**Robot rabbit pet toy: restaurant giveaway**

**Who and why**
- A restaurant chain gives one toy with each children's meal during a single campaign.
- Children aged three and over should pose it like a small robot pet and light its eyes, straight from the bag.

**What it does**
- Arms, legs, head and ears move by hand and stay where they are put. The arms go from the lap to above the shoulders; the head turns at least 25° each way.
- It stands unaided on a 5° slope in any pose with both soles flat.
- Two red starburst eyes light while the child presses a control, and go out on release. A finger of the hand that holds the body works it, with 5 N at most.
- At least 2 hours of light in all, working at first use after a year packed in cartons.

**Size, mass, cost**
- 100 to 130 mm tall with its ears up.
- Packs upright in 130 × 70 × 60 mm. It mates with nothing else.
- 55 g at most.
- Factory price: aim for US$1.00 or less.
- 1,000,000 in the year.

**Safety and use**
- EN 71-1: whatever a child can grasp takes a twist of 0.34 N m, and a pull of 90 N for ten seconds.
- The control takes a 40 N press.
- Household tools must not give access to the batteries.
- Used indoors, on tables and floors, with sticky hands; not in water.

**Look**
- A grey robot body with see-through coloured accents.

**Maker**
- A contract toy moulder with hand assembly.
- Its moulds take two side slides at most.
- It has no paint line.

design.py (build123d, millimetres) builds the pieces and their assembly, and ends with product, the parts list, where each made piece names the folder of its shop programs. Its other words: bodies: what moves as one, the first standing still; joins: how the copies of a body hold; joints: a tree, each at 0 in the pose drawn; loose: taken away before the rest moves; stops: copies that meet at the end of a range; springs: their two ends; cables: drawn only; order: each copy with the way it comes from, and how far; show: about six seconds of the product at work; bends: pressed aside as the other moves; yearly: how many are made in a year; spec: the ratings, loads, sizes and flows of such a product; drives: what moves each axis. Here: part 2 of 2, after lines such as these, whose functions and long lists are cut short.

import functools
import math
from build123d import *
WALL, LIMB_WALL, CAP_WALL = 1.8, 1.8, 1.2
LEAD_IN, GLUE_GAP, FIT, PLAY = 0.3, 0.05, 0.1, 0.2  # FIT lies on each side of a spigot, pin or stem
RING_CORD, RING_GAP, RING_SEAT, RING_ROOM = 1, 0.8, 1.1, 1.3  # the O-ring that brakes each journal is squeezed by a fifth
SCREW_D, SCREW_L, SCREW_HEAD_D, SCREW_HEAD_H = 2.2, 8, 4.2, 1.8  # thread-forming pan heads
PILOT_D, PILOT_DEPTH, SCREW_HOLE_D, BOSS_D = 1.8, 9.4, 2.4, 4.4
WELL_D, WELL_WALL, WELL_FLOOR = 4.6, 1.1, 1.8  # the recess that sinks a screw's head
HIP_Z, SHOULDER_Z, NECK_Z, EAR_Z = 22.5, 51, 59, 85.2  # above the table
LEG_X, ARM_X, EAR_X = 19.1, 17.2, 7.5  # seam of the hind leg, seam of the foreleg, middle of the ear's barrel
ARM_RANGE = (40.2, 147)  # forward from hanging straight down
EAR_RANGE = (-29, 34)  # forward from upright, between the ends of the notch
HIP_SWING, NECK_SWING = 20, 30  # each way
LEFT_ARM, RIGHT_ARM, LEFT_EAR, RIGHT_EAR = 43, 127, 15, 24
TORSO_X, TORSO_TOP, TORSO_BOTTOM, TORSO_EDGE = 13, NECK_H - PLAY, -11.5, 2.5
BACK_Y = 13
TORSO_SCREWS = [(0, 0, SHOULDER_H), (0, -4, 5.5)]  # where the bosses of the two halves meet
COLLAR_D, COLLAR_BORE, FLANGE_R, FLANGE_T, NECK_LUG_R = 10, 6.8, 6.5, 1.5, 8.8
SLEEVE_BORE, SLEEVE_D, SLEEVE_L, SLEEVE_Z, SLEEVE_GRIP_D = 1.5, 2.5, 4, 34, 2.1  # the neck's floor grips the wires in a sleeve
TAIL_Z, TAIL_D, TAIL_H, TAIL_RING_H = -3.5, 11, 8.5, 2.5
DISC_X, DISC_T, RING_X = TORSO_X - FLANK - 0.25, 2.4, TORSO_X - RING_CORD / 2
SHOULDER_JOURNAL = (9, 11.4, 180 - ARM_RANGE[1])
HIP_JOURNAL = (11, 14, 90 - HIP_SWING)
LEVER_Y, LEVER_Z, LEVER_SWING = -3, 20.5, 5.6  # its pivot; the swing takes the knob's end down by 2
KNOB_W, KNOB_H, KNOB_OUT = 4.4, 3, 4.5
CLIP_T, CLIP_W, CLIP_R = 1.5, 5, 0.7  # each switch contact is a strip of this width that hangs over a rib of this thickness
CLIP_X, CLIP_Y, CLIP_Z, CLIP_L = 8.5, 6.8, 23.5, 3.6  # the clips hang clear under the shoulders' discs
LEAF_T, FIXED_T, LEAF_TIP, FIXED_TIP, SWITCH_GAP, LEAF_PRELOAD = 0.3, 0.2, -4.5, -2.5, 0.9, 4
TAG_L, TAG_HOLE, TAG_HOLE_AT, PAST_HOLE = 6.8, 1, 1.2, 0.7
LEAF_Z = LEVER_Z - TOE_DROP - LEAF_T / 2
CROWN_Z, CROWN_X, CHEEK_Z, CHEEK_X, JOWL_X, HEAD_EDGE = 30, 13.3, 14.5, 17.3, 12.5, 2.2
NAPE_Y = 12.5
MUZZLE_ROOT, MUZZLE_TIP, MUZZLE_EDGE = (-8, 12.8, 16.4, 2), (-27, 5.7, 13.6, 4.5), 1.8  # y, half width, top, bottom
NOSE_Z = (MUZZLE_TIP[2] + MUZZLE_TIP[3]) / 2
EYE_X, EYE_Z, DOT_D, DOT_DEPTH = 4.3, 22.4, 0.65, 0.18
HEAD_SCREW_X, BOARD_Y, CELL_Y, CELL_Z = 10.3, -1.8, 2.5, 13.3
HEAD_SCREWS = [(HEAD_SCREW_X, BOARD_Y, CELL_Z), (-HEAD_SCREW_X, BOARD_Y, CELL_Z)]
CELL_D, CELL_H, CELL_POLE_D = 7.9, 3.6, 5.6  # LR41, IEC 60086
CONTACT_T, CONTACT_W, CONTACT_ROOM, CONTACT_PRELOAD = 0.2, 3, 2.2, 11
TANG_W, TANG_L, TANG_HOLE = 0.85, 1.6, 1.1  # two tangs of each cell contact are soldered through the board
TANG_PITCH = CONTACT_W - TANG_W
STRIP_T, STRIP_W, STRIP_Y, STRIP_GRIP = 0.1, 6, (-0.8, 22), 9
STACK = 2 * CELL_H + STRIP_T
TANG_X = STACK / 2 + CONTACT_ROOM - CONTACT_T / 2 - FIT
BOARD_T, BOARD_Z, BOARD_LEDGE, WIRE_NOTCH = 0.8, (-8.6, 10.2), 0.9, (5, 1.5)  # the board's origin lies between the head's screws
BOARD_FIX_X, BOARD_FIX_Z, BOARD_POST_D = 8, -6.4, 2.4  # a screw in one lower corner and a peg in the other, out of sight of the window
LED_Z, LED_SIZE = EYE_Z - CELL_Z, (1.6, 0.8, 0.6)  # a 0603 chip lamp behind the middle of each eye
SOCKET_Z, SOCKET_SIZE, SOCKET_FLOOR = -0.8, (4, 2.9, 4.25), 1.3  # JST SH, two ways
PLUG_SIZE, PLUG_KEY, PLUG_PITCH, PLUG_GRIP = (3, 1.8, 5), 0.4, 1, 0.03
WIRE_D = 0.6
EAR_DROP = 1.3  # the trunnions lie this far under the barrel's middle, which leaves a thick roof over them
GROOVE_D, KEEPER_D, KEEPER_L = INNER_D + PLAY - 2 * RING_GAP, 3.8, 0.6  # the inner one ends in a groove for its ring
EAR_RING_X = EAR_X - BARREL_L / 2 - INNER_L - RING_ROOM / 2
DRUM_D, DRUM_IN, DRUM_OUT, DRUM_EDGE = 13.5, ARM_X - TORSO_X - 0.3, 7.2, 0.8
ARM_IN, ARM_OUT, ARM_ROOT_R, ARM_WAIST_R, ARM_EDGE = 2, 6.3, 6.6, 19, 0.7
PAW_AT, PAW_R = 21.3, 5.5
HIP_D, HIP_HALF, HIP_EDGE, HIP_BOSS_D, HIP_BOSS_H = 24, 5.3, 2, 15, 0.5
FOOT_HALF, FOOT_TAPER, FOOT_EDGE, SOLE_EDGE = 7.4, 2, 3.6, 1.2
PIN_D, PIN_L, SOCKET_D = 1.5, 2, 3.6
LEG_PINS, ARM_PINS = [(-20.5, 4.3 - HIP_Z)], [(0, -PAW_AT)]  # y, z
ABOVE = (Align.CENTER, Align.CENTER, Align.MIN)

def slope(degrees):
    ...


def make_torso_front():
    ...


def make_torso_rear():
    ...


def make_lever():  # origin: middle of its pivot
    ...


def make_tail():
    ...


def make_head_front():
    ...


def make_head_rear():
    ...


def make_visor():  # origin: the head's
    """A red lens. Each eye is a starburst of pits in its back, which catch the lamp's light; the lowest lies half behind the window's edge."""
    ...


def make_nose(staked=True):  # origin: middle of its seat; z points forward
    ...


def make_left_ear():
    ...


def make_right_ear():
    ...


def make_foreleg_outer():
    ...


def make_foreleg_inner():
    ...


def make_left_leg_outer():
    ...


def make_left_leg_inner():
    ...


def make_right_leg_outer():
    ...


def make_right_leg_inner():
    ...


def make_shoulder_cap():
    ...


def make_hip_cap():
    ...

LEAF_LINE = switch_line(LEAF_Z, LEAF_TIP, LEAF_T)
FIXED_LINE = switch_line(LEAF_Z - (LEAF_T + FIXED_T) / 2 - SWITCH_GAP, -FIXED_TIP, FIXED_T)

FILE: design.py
# The cell contact, with the origin on the cell's pole: tangs and leg from the board, a fold, and the tongue whose slope rides on to the pole.
CONTACT_LEG, CONTACT_FOLD, CONTACT_STEP = STACK / 2 - TANG_X, 6.8, -0.8
CONTACT_LINE = [(BOARD_Y - CELL_Y - TANG_L, CONTACT_LEG), (CONTACT_FOLD, CONTACT_LEG), (CONTACT_FOLD, CONTACT_STEP), (0, -0.06), (-1.8, -0.7)]


def tag_hole(line):
    """Where the wire is soldered, as (x, 0, z)."""
    start, then = (Vector(x, 0, z) for x, z in line[:2])
    return start + (then - start).normalized() * TAG_HOLE_AT


def bent_strip(line, thickness, width):
    """A strip bent along a middle line, with inner radii of twice its thickness."""
    start, then = (Vector(x, 0, z) for x, z in line[:2])
    with BuildPart() as strip:
        with BuildLine(Plane.XZ) as path:
            FilletPolyline(*line, radius=2.5 * thickness)
        with BuildSketch(Plane(start, x_dir=(0, 1, 0), z_dir=then - start)):
            Rectangle(width, thickness)
        sweep(path=path.wire())
    return strip.part


def switch_strip(line, thickness):
    with BuildPart() as strip:
        add(bent_strip(line, thickness, CLIP_W))
        with Locations(Plane(tag_hole(line), z_dir=(line[0][1] - line[1][1], 0, line[1][0] - line[0][0]))):
            Cylinder(TAG_HOLE / 2, 2 * thickness, mode=Mode.SUBTRACT)
    return strip.part


def make_switch_leaf():
    return switch_strip(LEAF_LINE, LEAF_T)


def make_switch_contact():
    return switch_strip(FIXED_LINE, FIXED_T)


def make_cell_contact():
    with BuildPart() as strip:
        add(bent_strip(CONTACT_LINE, CONTACT_T, CONTACT_W))
        with Locations((CONTACT_LINE[0][0], 0, CONTACT_LEG)):  # the end of this notch, between the tangs, stands on the board
            Box(2 * TANG_L, TANG_PITCH - TANG_W, 2 * CONTACT_T, mode=Mode.SUBTRACT)
    return strip.part


STRIP_NECK = NAPE_Y + 3  # the grip widens clear of the slit
STRIP_SIDE = [(STRIP_W / 2, STRIP_Y[0], 1), (STRIP_W / 2, STRIP_NECK - 2, 1), (STRIP_GRIP / 2, STRIP_NECK, 1), (STRIP_GRIP / 2, STRIP_Y[1], 2)]
STRIP_OUTLINE = STRIP_SIDE + [(-x, y, radius) for x, y, radius in reversed(STRIP_SIDE)]


def make_pull_strip():
    with BuildPart() as strip:
        with BuildSketch() as outline:
            Polygon(*[(x, y) for x, y, _ in STRIP_OUTLINE], align=None)
            for x, y, radius in STRIP_OUTLINE:
                fillet(outline.vertices().sort_by_distance((x, y))[0], radius)
        extrude(amount=STRIP_T)
    return strip.part


def board_outline():
    """The notches in its ends fit round the head's screw bosses, and the lead passes through the one in its lower edge."""
    with BuildSketch() as outline:
        with Locations((0, sum(BOARD_Z) / 2)):
            RectangleRounded(2 * HEAD_SCREW_X, BOARD_Z[1] - BOARD_Z[0], 1)
        with Locations((HEAD_SCREW_X, 0), (-HEAD_SCREW_X, 0)):
            Circle(BOSS_D / 2 + 0.1, mode=Mode.SUBTRACT)
        with Locations((0, BOARD_Z[0])):
            RectangleRounded(WIRE_NOTCH[0], 2 * WIRE_NOTCH[1], 1, mode=Mode.SUBTRACT)
    return outline.sketch


def make_board():
    with BuildPart() as board:
        with BuildSketch():
            add(board_outline())
            with GridLocations(2 * TANG_X, TANG_PITCH, 2, 2):
                Circle(TANG_HOLE / 2, mode=Mode.SUBTRACT)
            with Locations((BOARD_FIX_X, BOARD_FIX_Z)):
                Circle(SCREW_HOLE_D / 2, mode=Mode.SUBTRACT)
            with Locations((-BOARD_FIX_X, BOARD_FIX_Z)):
                Circle(PIN_D / 2 + FIT, mode=Mode.SUBTRACT)
        extrude(amount=BOARD_T)
    return board.part


def make_led():  # it stands on z = 0
    length, width, height = LED_SIZE
    with BuildPart() as lamp:
        Box(length, width, height / 3, align=ABOVE)
        Box(0.75 * length, width, height, align=ABOVE)
    return lamp.part


def plug_outline(tight=0.0):
    """A rib on one side keys the plug."""
    with BuildSketch() as outline:
        Rectangle(PLUG_SIZE[0] - tight, PLUG_SIZE[1] - tight)
        with Locations((0, PLUG_SIZE[1] / 2)):
            Rectangle(PLUG_PITCH, PLUG_KEY)
    return outline.sketch


def make_plug():  # its nose stands on z = 0
    with BuildPart() as plug:
        extrude(plug_outline(), PLUG_SIZE[2])
        with Locations((0, 0, PLUG_SIZE[2] - 1)):
            Box(SOCKET_SIZE[0], SOCKET_SIZE[1], 1, align=ABOVE)
    return plug.part


def make_socket():  # it stands on z = 0
    with BuildPart() as socket:
        Box(*SOCKET_SIZE, align=ABOVE)
        with BuildSketch(Plane.XY.offset(SOCKET_FLOOR)):
            add(plug_outline(PLUG_GRIP))
        extrude(amount=SOCKET_SIZE[2], mode=Mode.SUBTRACT)
    return socket.part


def make_sleeve():
    with BuildPart() as sleeve:
        Cylinder(SLEEVE_D / 2, SLEEVE_L, align=ABOVE)
        Hole(SLEEVE_BORE / 2)
    return sleeve.part


def make_cell():  # the can, plus, lies on z = 0
    with BuildPart() as cell:
        Cylinder(CELL_D / 2, CELL_H - 0.25, align=ABOVE)
        fillet(cell.edges().filter_by(GeomType.CIRCLE), 0.4)
        Cylinder(CELL_POLE_D / 2, CELL_H, align=ABOVE)
    return cell.part


def make_screw():
    """A thread-forming pan head screw with a triangular recess, which a child's tools don't turn."""
    with BuildPart() as body:
        with BuildSketch(Plane.XZ) as profile:
            Polygon((0, -SCREW_L), (0.2, -SCREW_L), (SCREW_D / 2, 1.8 - SCREW_L), (SCREW_D / 2, 0), (SCREW_HEAD_D / 2, 0), (SCREW_HEAD_D / 2, SCREW_HEAD_H), (0, SCREW_HEAD_H), align=None)
            fillet(profile.vertices().sort_by_distance((SCREW_HEAD_D, SCREW_HEAD_H))[0], 0.8)
        revolve(axis=Axis.Z)
        with BuildSketch(Plane.XY.offset(SCREW_HEAD_H)):
            RegularPolygon(1.15, 3)
        extrude(amount=-1.1, mode=Mode.SUBTRACT)
    return body.part


def o_ring(bore):
    with BuildPart() as ring:
        Torus((bore + RING_CORD) / 2, RING_CORD / 2)
    return ring.part


def make_hip_ring():
    return o_ring(HIP_JOURNAL[0])


def make_shoulder_ring():
    return o_ring(SHOULDER_JOURNAL[0])


def make_neck_ring():
    return o_ring(COLLAR_D)


def make_ear_ring():
    return o_ring(GROOVE_D)


# ================================================================ assembly
TORSO, HEAD = Pos(0, 0, HIP_Z), Pos(0, 0, NECK_Z)
TO_REAR, TO_FRONT, ACROSS, TURNED = Rot(-90, 0, 0), Rot(90, 0, 0), Rot(0, 90, 0), Rot(0, 0, 180)
LEFT_SHOULDER, RIGHT_SHOULDER = (Pos(side * ARM_X, 0, SHOULDER_Z) * Rot(-angle, 0, 0) for side, angle in ((1, LEFT_ARM), (-1, RIGHT_ARM)))
LEFT_HIP, RIGHT_HIP = Pos(LEG_X, 0, HIP_Z), Pos(-LEG_X, 0, HIP_Z)
LEAF_AT, FIXED_AT = TORSO * Pos(CLIP_X, CLIP_Y, CLIP_Z), TORSO * Pos(-CLIP_X, CLIP_Y, CLIP_Z) * TURNED
LEVER_AT = TORSO * Pos(0, LEVER_Y, LEVER_Z)
LEFT_EAR_AT, RIGHT_EAR_AT = (Pos(side * EAR_X, 0, EAR_Z) * Rot(angle, 0, 0) * Pos(0, 0, EAR_DROP) for side, angle in ((1, LEFT_EAR), (-1, RIGHT_EAR)))
CELLS_AT = HEAD * Pos(0, CELL_Y, CELL_Z) * ACROSS  # its z runs through the cells, from plus to minus
PLUS_AT, MINUS_AT = (CELLS_AT * Rot(0, turn, 0) * Pos(0, 0, -STACK / 2) * Rot(0, 0, 90) for turn in (0, 180))
BOARD_AT = HEAD * Pos(0, BOARD_Y, CELL_Z) * TO_FRONT
SOCKET_AT = BOARD_AT * Pos(0, SOCKET_Z, BOARD_T)
NOSE_AT = HEAD * Pos(0, MUZZLE_TIP[0], NOSE_Z) * TO_FRONT

if __name__ == "__main__":
    arm_outer, arm_inner, shoulder_cap, hip_cap = make_foreleg_outer(), make_foreleg_inner(), make_shoulder_cap(), make_hip_cap()
    cell, cell_contact, led, shell_screw = make_cell(), make_cell_contact(), make_led(), make_screw()
    assembly = Compound(children=[
        TORSO * make_torso_front(),  # Torso front-1
        TORSO * make_torso_rear(),  # Torso rear-1
        LEVER_AT * make_lever(),  # Lever-1
        LEAF_AT * make_switch_leaf(),  # Switch leaf-1
        FIXED_AT * make_switch_contact(),  # Switch contact-1
        TORSO * Pos(0, 0, SLEEVE_Z) * make_sleeve(),  # Sleeve-1
        TORSO * Pos(0, BACK_Y, TAIL_Z) * TO_REAR * make_tail(),  # Tail-1
        *[TORSO * Pos(x, y + WELL_FLOOR, z) * TO_REAR * shell_screw for x, y, z in TORSO_SCREWS],  # Screw
        HEAD * make_head_front(),  # Head front-1
        HEAD * make_head_rear(),  # Head rear-1
        HEAD * make_visor(),  # Visor-1
        NOSE_AT * make_nose(),  # Nose-1
        BOARD_AT * make_board(),  # Board-1
        *[BOARD_AT * Pos(x, LED_Z, BOARD_T) * led for x in (EYE_X, -EYE_X)],  # LED
        SOCKET_AT * make_socket(),  # Socket-1
        SOCKET_AT * Pos(0, 0, SOCKET_FLOOR) * make_plug(),  # Plug-1
        PLUS_AT * cell_contact,  # Cell contact-1
        MINUS_AT * cell_contact,  # Cell contact-2
        *[CELLS_AT * Pos(0, 0, z) * cell for z in (-STACK / 2, STRIP_T / 2)],  # Cell
        HEAD * Pos(-STRIP_T / 2, 0, CELL_Z) * ACROSS * make_pull_strip(),  # Pull strip-1
        *[HEAD * Pos(x, y + WELL_FLOOR, z) * TO_REAR * shell_screw for x, y, z in HEAD_SCREWS],  # Screw
        TORSO * Pos(0, BACK_Y - WALL, TAIL_Z) * TO_FRONT * shell_screw,  # Screw-5
        BOARD_AT * Pos(BOARD_FIX_X, BOARD_FIX_Z, BOARD_T) * shell_screw,  # Screw-6
        LEFT_EAR_AT * make_left_ear(),  # Left ear-1
        RIGHT_EAR_AT * make_right_ear(),  # Right ear-1
        LEFT_SHOULDER * arm_outer,  # Foreleg outer-1
        LEFT_SHOULDER * TURNED * arm_inner,  # Foreleg inner-1
        LEFT_SHOULDER * Pos(DRUM_OUT, 0, 0) * Rot(0, 90, 0) * shoulder_cap,  # Shoulder cap-1
        RIGHT_SHOULDER * TURNED * arm_outer,  # Foreleg outer-2
        RIGHT_SHOULDER * arm_inner,  # Foreleg inner-2
        RIGHT_SHOULDER * Pos(-DRUM_OUT, 0, 0) * Rot(0, -90, 0) * shoulder_cap,  # Shoulder cap-2
        LEFT_HIP * make_left_leg_outer(),  # Left leg outer-1
        LEFT_HIP * make_left_leg_inner(),  # Left leg inner-1
        LEFT_HIP * Pos(HIP_HALF, 0, 0) * Rot(0, 90, 0) * hip_cap,  # Hip cap-1
        RIGHT_HIP * make_right_leg_outer(),  # Right leg outer-1
        RIGHT_HIP * make_right_leg_inner(),  # Right leg inner-1
        RIGHT_HIP * Pos(-HIP_HALF, 0, 0) * Rot(0, -90, 0) * hip_cap,  # Hip cap-2
        *[Pos(x, 0, HIP_Z) * ACROSS * make_hip_ring() for x in (RING_X, -RING_X)],  # Hip ring
        *[Pos(x, 0, SHOULDER_Z) * ACROSS * make_shoulder_ring() for x in (RING_X, -RING_X)],  # Shoulder ring
        *[Pos(x, 0, EAR_Z) * ACROSS * make_ear_ring() for x in (EAR_RING_X, -EAR_RING_X)],  # Ear ring
        HEAD * Pos(0, 0, RING_SEAT - RING_ROOM / 2) * make_neck_ring(),  # Neck ring-1
    ])


GREY, BLUE = "#84856b plastic", "#1626a6 translucent plastic"
LIMBS = {
    "left leg": ["Left leg inner-1", "Left leg outer-1", "Hip cap-1", "Hip ring-1"],
    "right leg": ["Right leg inner-1", "Right leg outer-1", "Hip cap-2", "Hip ring-2"],
    "left foreleg": ["Foreleg inner-1", "Foreleg outer-1", "Shoulder cap-1", "Shoulder ring-1"],
    "right foreleg": ["Foreleg inner-2", "Foreleg outer-2", "Shoulder cap-2", "Shoulder ring-2"],
}
FROM_FRONT, FROM_REAR = [0, -1, 0], [0, 1, 0]
TWIST, PULL = 0.34, 90


def made(material, finish, *names, **more):
    return {name: {"folder": name.lower().replace(" ", "_"), "material": material, "finish": finish, **more} for name in names}


def put(way, travel, *copies):
    return {"put": list(copies), "from": way, "travel": travel}


def stretched(ring):
    return {"put": [ring], "in_place": "opened"}


def hinge(name, on, moves, at, axis, ends, posed, holds_by, **more):
    return {"name": name, "type": "hinge", "on": on, "moves": moves, "at": at, "axis": axis, "range": [end - posed for end in ends], "holds_by": holds_by, **more}


def stops(joint, ends, posed, *pairs):
    return [{"joint": joint, "at": end - posed, "between": pair} for end, pair in zip(ends, pairs * 2)]


def spot(place, point=(0, 0, 0)):
    return [round(v, 2) for v in (place * Pos(*point)).position]


def wire(side, line, thickness):
    """A wire's way from the plug, in a loop through the muzzle's hollow, down the sleeve and past the upper screw to the tag of a switch contact."""
    tag, plug_y = tag_hole(line), BOARD_Y - BOARD_T - SOCKET_FLOOR - PLUG_SIZE[2]
    in_head = [
        ((PLUG_PITCH / 2, plug_y, CELL_Z + SOCKET_Z), (0, -1, 0)), ((0.5, -15, 12), (0, -1, -0.15)), ((0.5, -19.5, 9), (0, 0, -1)),
        ((0.5, -15, 6.2), (0, 1, -0.15)), ((0.4, -3, 4.9), (0, 1, -0.15)),
    ]
    in_torso = [
        ((0.35, 0, SLEEVE_Z + SLEEVE_L), (0, 0, -1)), ((0.35, 0, SLEEVE_Z + 0.3), (0, 0, -1)), ((2.4, -1, 31.7), (0.75, -0.2, -0.6)),
        ((4.2, -1, 27), (0.1, 0, -1)), ((4.6, -0.8, CLIP_Z - 2.7), (0.15, 0.05, -1)), ((8.9, 2, CLIP_Z - 5.8), (0.6, 0.8, 0)),
        ((CLIP_X + tag.X + (thickness + WIRE_D) / 2, CLIP_Y + PAST_HOLE, CLIP_Z + tag.Z), (0, 1, 0)),
    ]
    return [[body, spot(place, (side * x, y, z)), [side * u, v, w]] for body, place, way in (("head", HEAD, in_head), ("torso", TORSO, in_torso)) for (x, y, z), (u, v, w) in way]


product = {
    "name": "Robo-Chi rabbit, a robot pet toy",
    "yearly": 1000000,
    "pieces": {
        **made("ABS", GREY, "Torso front", "Torso rear", "Head front", "Head rear", "Foreleg outer",
               "Left leg outer", "Left leg inner", "Right leg outer", "Right leg inner"),
        **made("PC", GREY, "Foreleg inner"),  # its post bears a pull at the tip of the paw
        **made("PC", BLUE, "Left ear", "Right ear", "Shoulder cap", "Hip cap", "Tail"),
        **made("ABS", "#1626a6 plastic", "Lever"),
        **made("PC", "#780512 clear plastic", "Visor"),
        **made("ABS", "#0c0c10 plastic", "Nose", set=True),
        **made("phosphor bronze", "nickel", "Switch leaf", "Switch contact", "Cell contact", flexible=True),
        **made("PET", "white plastic", "Pull strip", flexible=True),
        **made("FR4", "black", "Board"),  # a dark ground for the starbursts
        "LED": {"bought": "red chip LED lamp 0603, 120 deg, 2 V 20 mA", "material": "epoxy plastic", "finish": "red plastic", "grams": 0.002},
        "Socket": {"bought": "JST SH socket BM02B-SRSS-TB, 2 ways, 1 A", "material": "PA6", "finish": "white plastic", "grams": 0.05},
        "Plug": {"bought": "JST SH plug SHR-02V-S, 2 ways, 1 A, crimped on its wires", "material": "PA6", "finish": "white plastic", "grams": 0.03},
        "Cell": {"bought": "alkaline button cell battery LR41, 1.5 V, 0.03 Ah", "material": "steel", "finish": "steel", "grams": 0.6},
        "Sleeve": {"bought": f"silicone wire sleeve {SLEEVE_BORE} x {SLEEVE_D} x {SLEEVE_L}", "material": "silicone rubber", "finish": "white rubber", "grams": 0.02},
        "Screw": {"bought": f"TAPPING {SCREW_D}x{SCREW_L}"},
        # The rings are of 70 Shore A silicone, which has no softener to craze ABS or PC.
        **{name + " ring": {"bought": f"ORING {bore:g}x{RING_CORD}", "material": "silicone rubber"}
           for name, bore in (("Hip", HIP_JOURNAL[0]), ("Shoulder", SHOULDER_JOURNAL[0]), ("Neck", COLLAR_D), ("Ear", GROOVE_D))},
    },
    # The left foot stands on the table, and the body bows about the hips.
    "bodies": {
        **LIMBS,
        "torso": ["Torso front-1", "Torso rear-1", "Switch leaf-1", "Switch contact-1", "Sleeve-1", "Tail-1", "Screw-1", "Screw-2", "Screw-5", "Neck ring-1"],
        "lever": ["Lever-1"],
        "head": ["Head front-1", "Head rear-1", "Visor-1", "Nose-1", "Board-1", "LED-1", "LED-2", "Socket-1", "Plug-1", "Cell contact-1", "Cell contact-2", "Cell-1", "Cell-2",
                 "Screw-3", "Screw-4", "Screw-6"],
        "strip": ["Pull strip-1"],
        "left ear": ["Left ear-1", "Ear ring-1"],
        "right ear": ["Right ear-1", "Ear ring-2"],
    },
    "joins": [
        *[[outer, inner, "weld"] for inner, outer, _, _ in LIMBS.values()],
        *[[cover, outer, "glue"] for _, outer, cover, _ in LIMBS.values()],
        ["Visor-1", "Head front-1", "glue"],
        ["Nose-1", "Head front-1", "stake"],
        *[[copy, "Board-1", "solder"] for copy in ("LED-1", "LED-2", "Socket-1", "Cell contact-1", "Cell contact-2")],
        ["Plug-1", "Socket-1", "press"],
        # Each switch contact is a spring clip, drawn as it is before its rib spreads it; the sleeve is drawn before the seam squeezes it
        ["Switch leaf-1", "Torso rear-1", "clamp"],
        ["Switch contact-1", "Torso rear-1", "clamp"],
        ["Sleeve-1", "Torso rear-1", "clamp"],
    ],
    # No axis has a motor: each is posed by hand. Its journal runs with play in a bore that the seam splits, and a dry O-ring brakes it:
    # about 75 mN m at a hip, 50 at a shoulder, 70 at the neck and 7 at an ear, against 4 (both hips), 0.3, 0.3 and 0.2 from weight.
    # The toy is lifted to move one hind leg alone, and a raised paw is lowered before the head turns toward it.
    "joints": [
        hinge("left hip", "left leg", "torso", [TORSO_X, 0, HIP_Z], [1, 0, 0], (-HIP_SWING, HIP_SWING), 0, ["Hip ring-1", "Torso rear-1"], lifted=True),
        hinge("right hip", "torso", "right leg", [-TORSO_X, 0, HIP_Z], [-1, 0, 0], (-HIP_SWING, HIP_SWING), 0, ["Hip ring-2", "Torso rear-1"], lifted=True),
        hinge("left shoulder", "torso", "left foreleg", [TORSO_X, 0, SHOULDER_Z], [-1, 0, 0], ARM_RANGE, LEFT_ARM, ["Shoulder ring-1", "Torso rear-1"]),
        hinge("right shoulder", "torso", "right foreleg", [-TORSO_X, 0, SHOULDER_Z], [-1, 0, 0], ARM_RANGE, RIGHT_ARM, ["Shoulder ring-2", "Torso rear-1"]),
        hinge("neck", "torso", "head", [0, 0, NECK_Z], [0, 0, 1], (-NECK_SWING, NECK_SWING), 0, ["Neck ring-1", "Head rear-1"], after={"right shoulder": LEFT_ARM - RIGHT_ARM}),
        hinge("left ear", "head", "left ear", [EAR_X, 0, EAR_Z], [1, 0, 0], EAR_RANGE, LEFT_EAR, ["Ear ring-1", "Head rear-1"]),
        hinge("right ear", "head", "right ear", [-EAR_X, 0, EAR_Z], [1, 0, 0], EAR_RANGE, RIGHT_EAR, ["Ear ring-2", "Head rear-1"]),
        {"name": "lever", "type": "hinge", "on": "torso", "moves": "lever", "at": spot(LEVER_AT), "axis": [-1, 0, 0], "range": [0, LEVER_SWING]},
        # The strip parts the two cells until the toy's first use, and is then thrown away.
        {"name": "strip", "type": "slide", "on": "head", "moves": "strip", "at": spot(HEAD, (0, NAPE_Y, CELL_Z)), "axis": FROM_REAR, "range": [0, NAPE_Y - STRIP_Y[0]], "loose": True},
    ],
    "drives": [],
    "stops": [
        *stops("left hip", (-HIP_SWING, HIP_SWING), 0, ["Left leg inner-1", "Torso front-1"]),
        *stops("right hip", (-HIP_SWING, HIP_SWING), 0, ["Right leg inner-1", "Torso front-1"]),
        *stops("left shoulder", ARM_RANGE, LEFT_ARM, ["Foreleg outer-1", "Left leg outer-1"], ["Foreleg inner-1", "Torso front-1"]),
        *stops("right shoulder", ARM_RANGE, RIGHT_ARM, ["Foreleg outer-2", "Right leg outer-1"], ["Foreleg inner-2", "Torso front-1"]),
        *stops("neck", (-NECK_SWING, NECK_SWING), 0, ["Head front-1", "Torso rear-1"]),
        *stops("left ear", EAR_RANGE, LEFT_EAR, ["Left ear-1", "Head rear-1"], ["Left ear-1", "Head front-1"]),
        *stops("right ear", EAR_RANGE, RIGHT_EAR, ["Right ear-1", "Head rear-1"], ["Right ear-1", "Head front-1"]),
        *stops("lever", (0, LEVER_SWING), 0, ["Lever-1", "Torso rear-1"]),
    ],
    "bends": [["Switch leaf-1", "Lever-1"]],
    "springs": [{"copy": "Switch leaf-1", "from": ["torso", spot(LEAF_AT)], "to": ["lever", spot(TORSO, (0, CLIP_Y, LEAF_Z))]}],
    # One rail: 3 V from two LR41 cells in series, 11 mA while lit and none at rest. The cells' own resistance limits a short, so there is no fuse.
    # On the board: plus contact to pin 1 of the socket; pin 2 to 220 ohms and a red lamp for each eye; both lamps to the minus contact.
    # One lead of two 30 AWG wires runs from the plug through the neck: red from pin 1 to the fixed contact, yellow from the switch leaf to pin 2.
    # Its loop in the muzzle is the slack for the neck and for plugging in.
    # The switch is open at rest. The knob starts to move at 0.6 N, closes the gap of 0.9 at the leaf's tip with 1.2 N,
    # and meets its stop with 3.3 N; letting go cuts the current.
    "cables": [
        {"d": WIRE_D, "finish": "red plastic", "through": wire(-1, FIXED_LINE, FIXED_T)},
        {"d": WIRE_D, "finish": "yellow plastic", "through": wire(1, LEAF_LINE, LEAF_T)},
    ],
    # All soldering is done on the bench: the board's parts, and the lead, with its sleeve on, to the two switch contacts. Nothing is soldered in a shell.
    # The cells are built in for the life of the toy, as in other giveaway toys: there is no door, they lie shut in under the screwed board,
    # and the head's screws take no household driver.
    "order": [
        *[{"group": name, "steps": [{"put": [inner]}, put([side, 0, 0], 10, outer), put([side, 0, 0], 8, cover), stretched(ring)]}
          for (name, (inner, outer, cover, ring)), side in zip(LIMBS.items(), (1, -1, 1, -1))],
        {"group": "left ear", "steps": [{"put": ["Left ear-1"]}, stretched("Ear ring-1")]},
        {"group": "right ear", "steps": [{"put": ["Right ear-1"]}, stretched("Ear ring-2")]},
        {"group": "board", "steps": [{"put": ["Board-1"]}, put(FROM_FRONT, 6, "LED-1", "LED-2", "Socket-1"), put(FROM_REAR, 6, "Cell contact-1", "Cell contact-2")]},
        {"group": "face", "steps": [{"put": ["Head front-1"]}, put(FROM_FRONT, 8, "Nose-1"), put(FROM_REAR, 16, "Visor-1")]},
        # The cells drop in loose on each side of the strip; the contacts press them only as the board goes on.
        {"group": "nape", "steps": [
            {"put": ["Head rear-1"]}, put(FROM_REAR, 14, "Pull strip-1"), put(FROM_FRONT, 12, "Cell-1"), put(FROM_FRONT, 12, "Cell-2"),
            put(FROM_FRONT, 14, "@board"), put(FROM_FRONT, 10, "Screw-6")]},
        {"put": ["Torso rear-1"]},
        put(FROM_REAR, 6, "Tail-1"),
        put(FROM_FRONT, 22, "Screw-5"),
        put(FROM_FRONT, 15, "Switch contact-1", "Switch leaf-1", "Sleeve-1"),
        put(FROM_FRONT, 23, "Lever-1"),
        *[put(FROM_FRONT, 30, "@" + name) for name in LIMBS],
        put(FROM_FRONT, 36, "Torso front-1"),
        put(FROM_REAR, 22, "Screw-1", "Screw-2"),
        stretched("Neck ring-1"),
        put(FROM_REAR, 18, "@nape"),
        put(FROM_FRONT, 6, "Plug-1"),
        put(FROM_FRONT, 12, "@left ear"),
        put(FROM_FRONT, 12, "@right ear"),
        {"put": ["@face"], "path": [[0, -8, 0], [3, 0, 0], [0, -25, 0]]},  # round the raised paw
        put(FROM_REAR, 22, "Screw-3", "Screw-4"),
    ],
    "show": [
        {"move": {"strip": CELL_D, "right shoulder": -80, "left ear": -35, "right ear": -44}, "seconds": 1},
        {"move": {"lever": LEVER_SWING}, "light": True, "seconds": 0.6},
        {"move": {"neck": 28, "left ear": 18, "right ear": -20}, "seconds": 0.8},
        {"move": {"neck": -28, "left ear": -35, "right ear": 9}, "seconds": 1},
        {"move": {"neck": 0, "left hip": 15, "right hip": 15, "left shoulder": 85, "right shoulder": 0, "left ear": 18}, "seconds": 1.2},
        {"move": {"left hip": 0, "right hip": 0, "left shoulder": 0, "left ear": 0, "right ear": 0}, "seconds": 1},
        {"move": {"lever": 0}, "light": False, "seconds": 0.4},
    ],
    "spec": {
        "grams": 47,
        "volts": 3,
        "watts": 0.03,
        # A toy bears a twist of 0.34 N m and a pull of 90 N for ten seconds on whatever a child can grasp (EN 71-1).
        "loads": [
            *[{"joint": joint, "newton_metres": TWIST} for joint in ("right hip", "left shoulder", "neck", "left ear")],
            {"on": "Right leg outer-1", "newtons": PULL, "way": [-1, 0, 0], "at": spot(RIGHT_HIP, (-FOOT_HALF, LEG_PINS[0][0], LEG_PINS[0][1]))},  # sideways at the toes
            {"on": "Foreleg outer-1", "newtons": PULL, "way": [1, 0, 0], "at": spot(LEFT_SHOULDER, (ARM_OUT, 0, -PAW_AT))},  # sideways at the paw
            {"on": "Head front-1", "newtons": PULL, "way": [0, 0, 1], "at": spot(HEAD, (0, -1, CROWN_Z))},
            {"on": "Left ear-1", "newtons": PULL, "way": [0, -slope(LEFT_EAR), 1], "at": spot(LEFT_EAR_AT, (15, 2, 24))},  # at the lobe
            {"on": "Nose-1", "newtons": PULL, "way": FROM_FRONT},
            {"on": "Tail-1", "newtons": PULL, "way": FROM_REAR},
            {"on": "Lever-1", "newtons": 40, "way": [0, 0, -1], "at": spot(TORSO, (0, BACK_Y + KNOB_OUT / 2, LEVER_Z + KNOB_H / 2))},  # a finger on the knob
        ],
    },
}
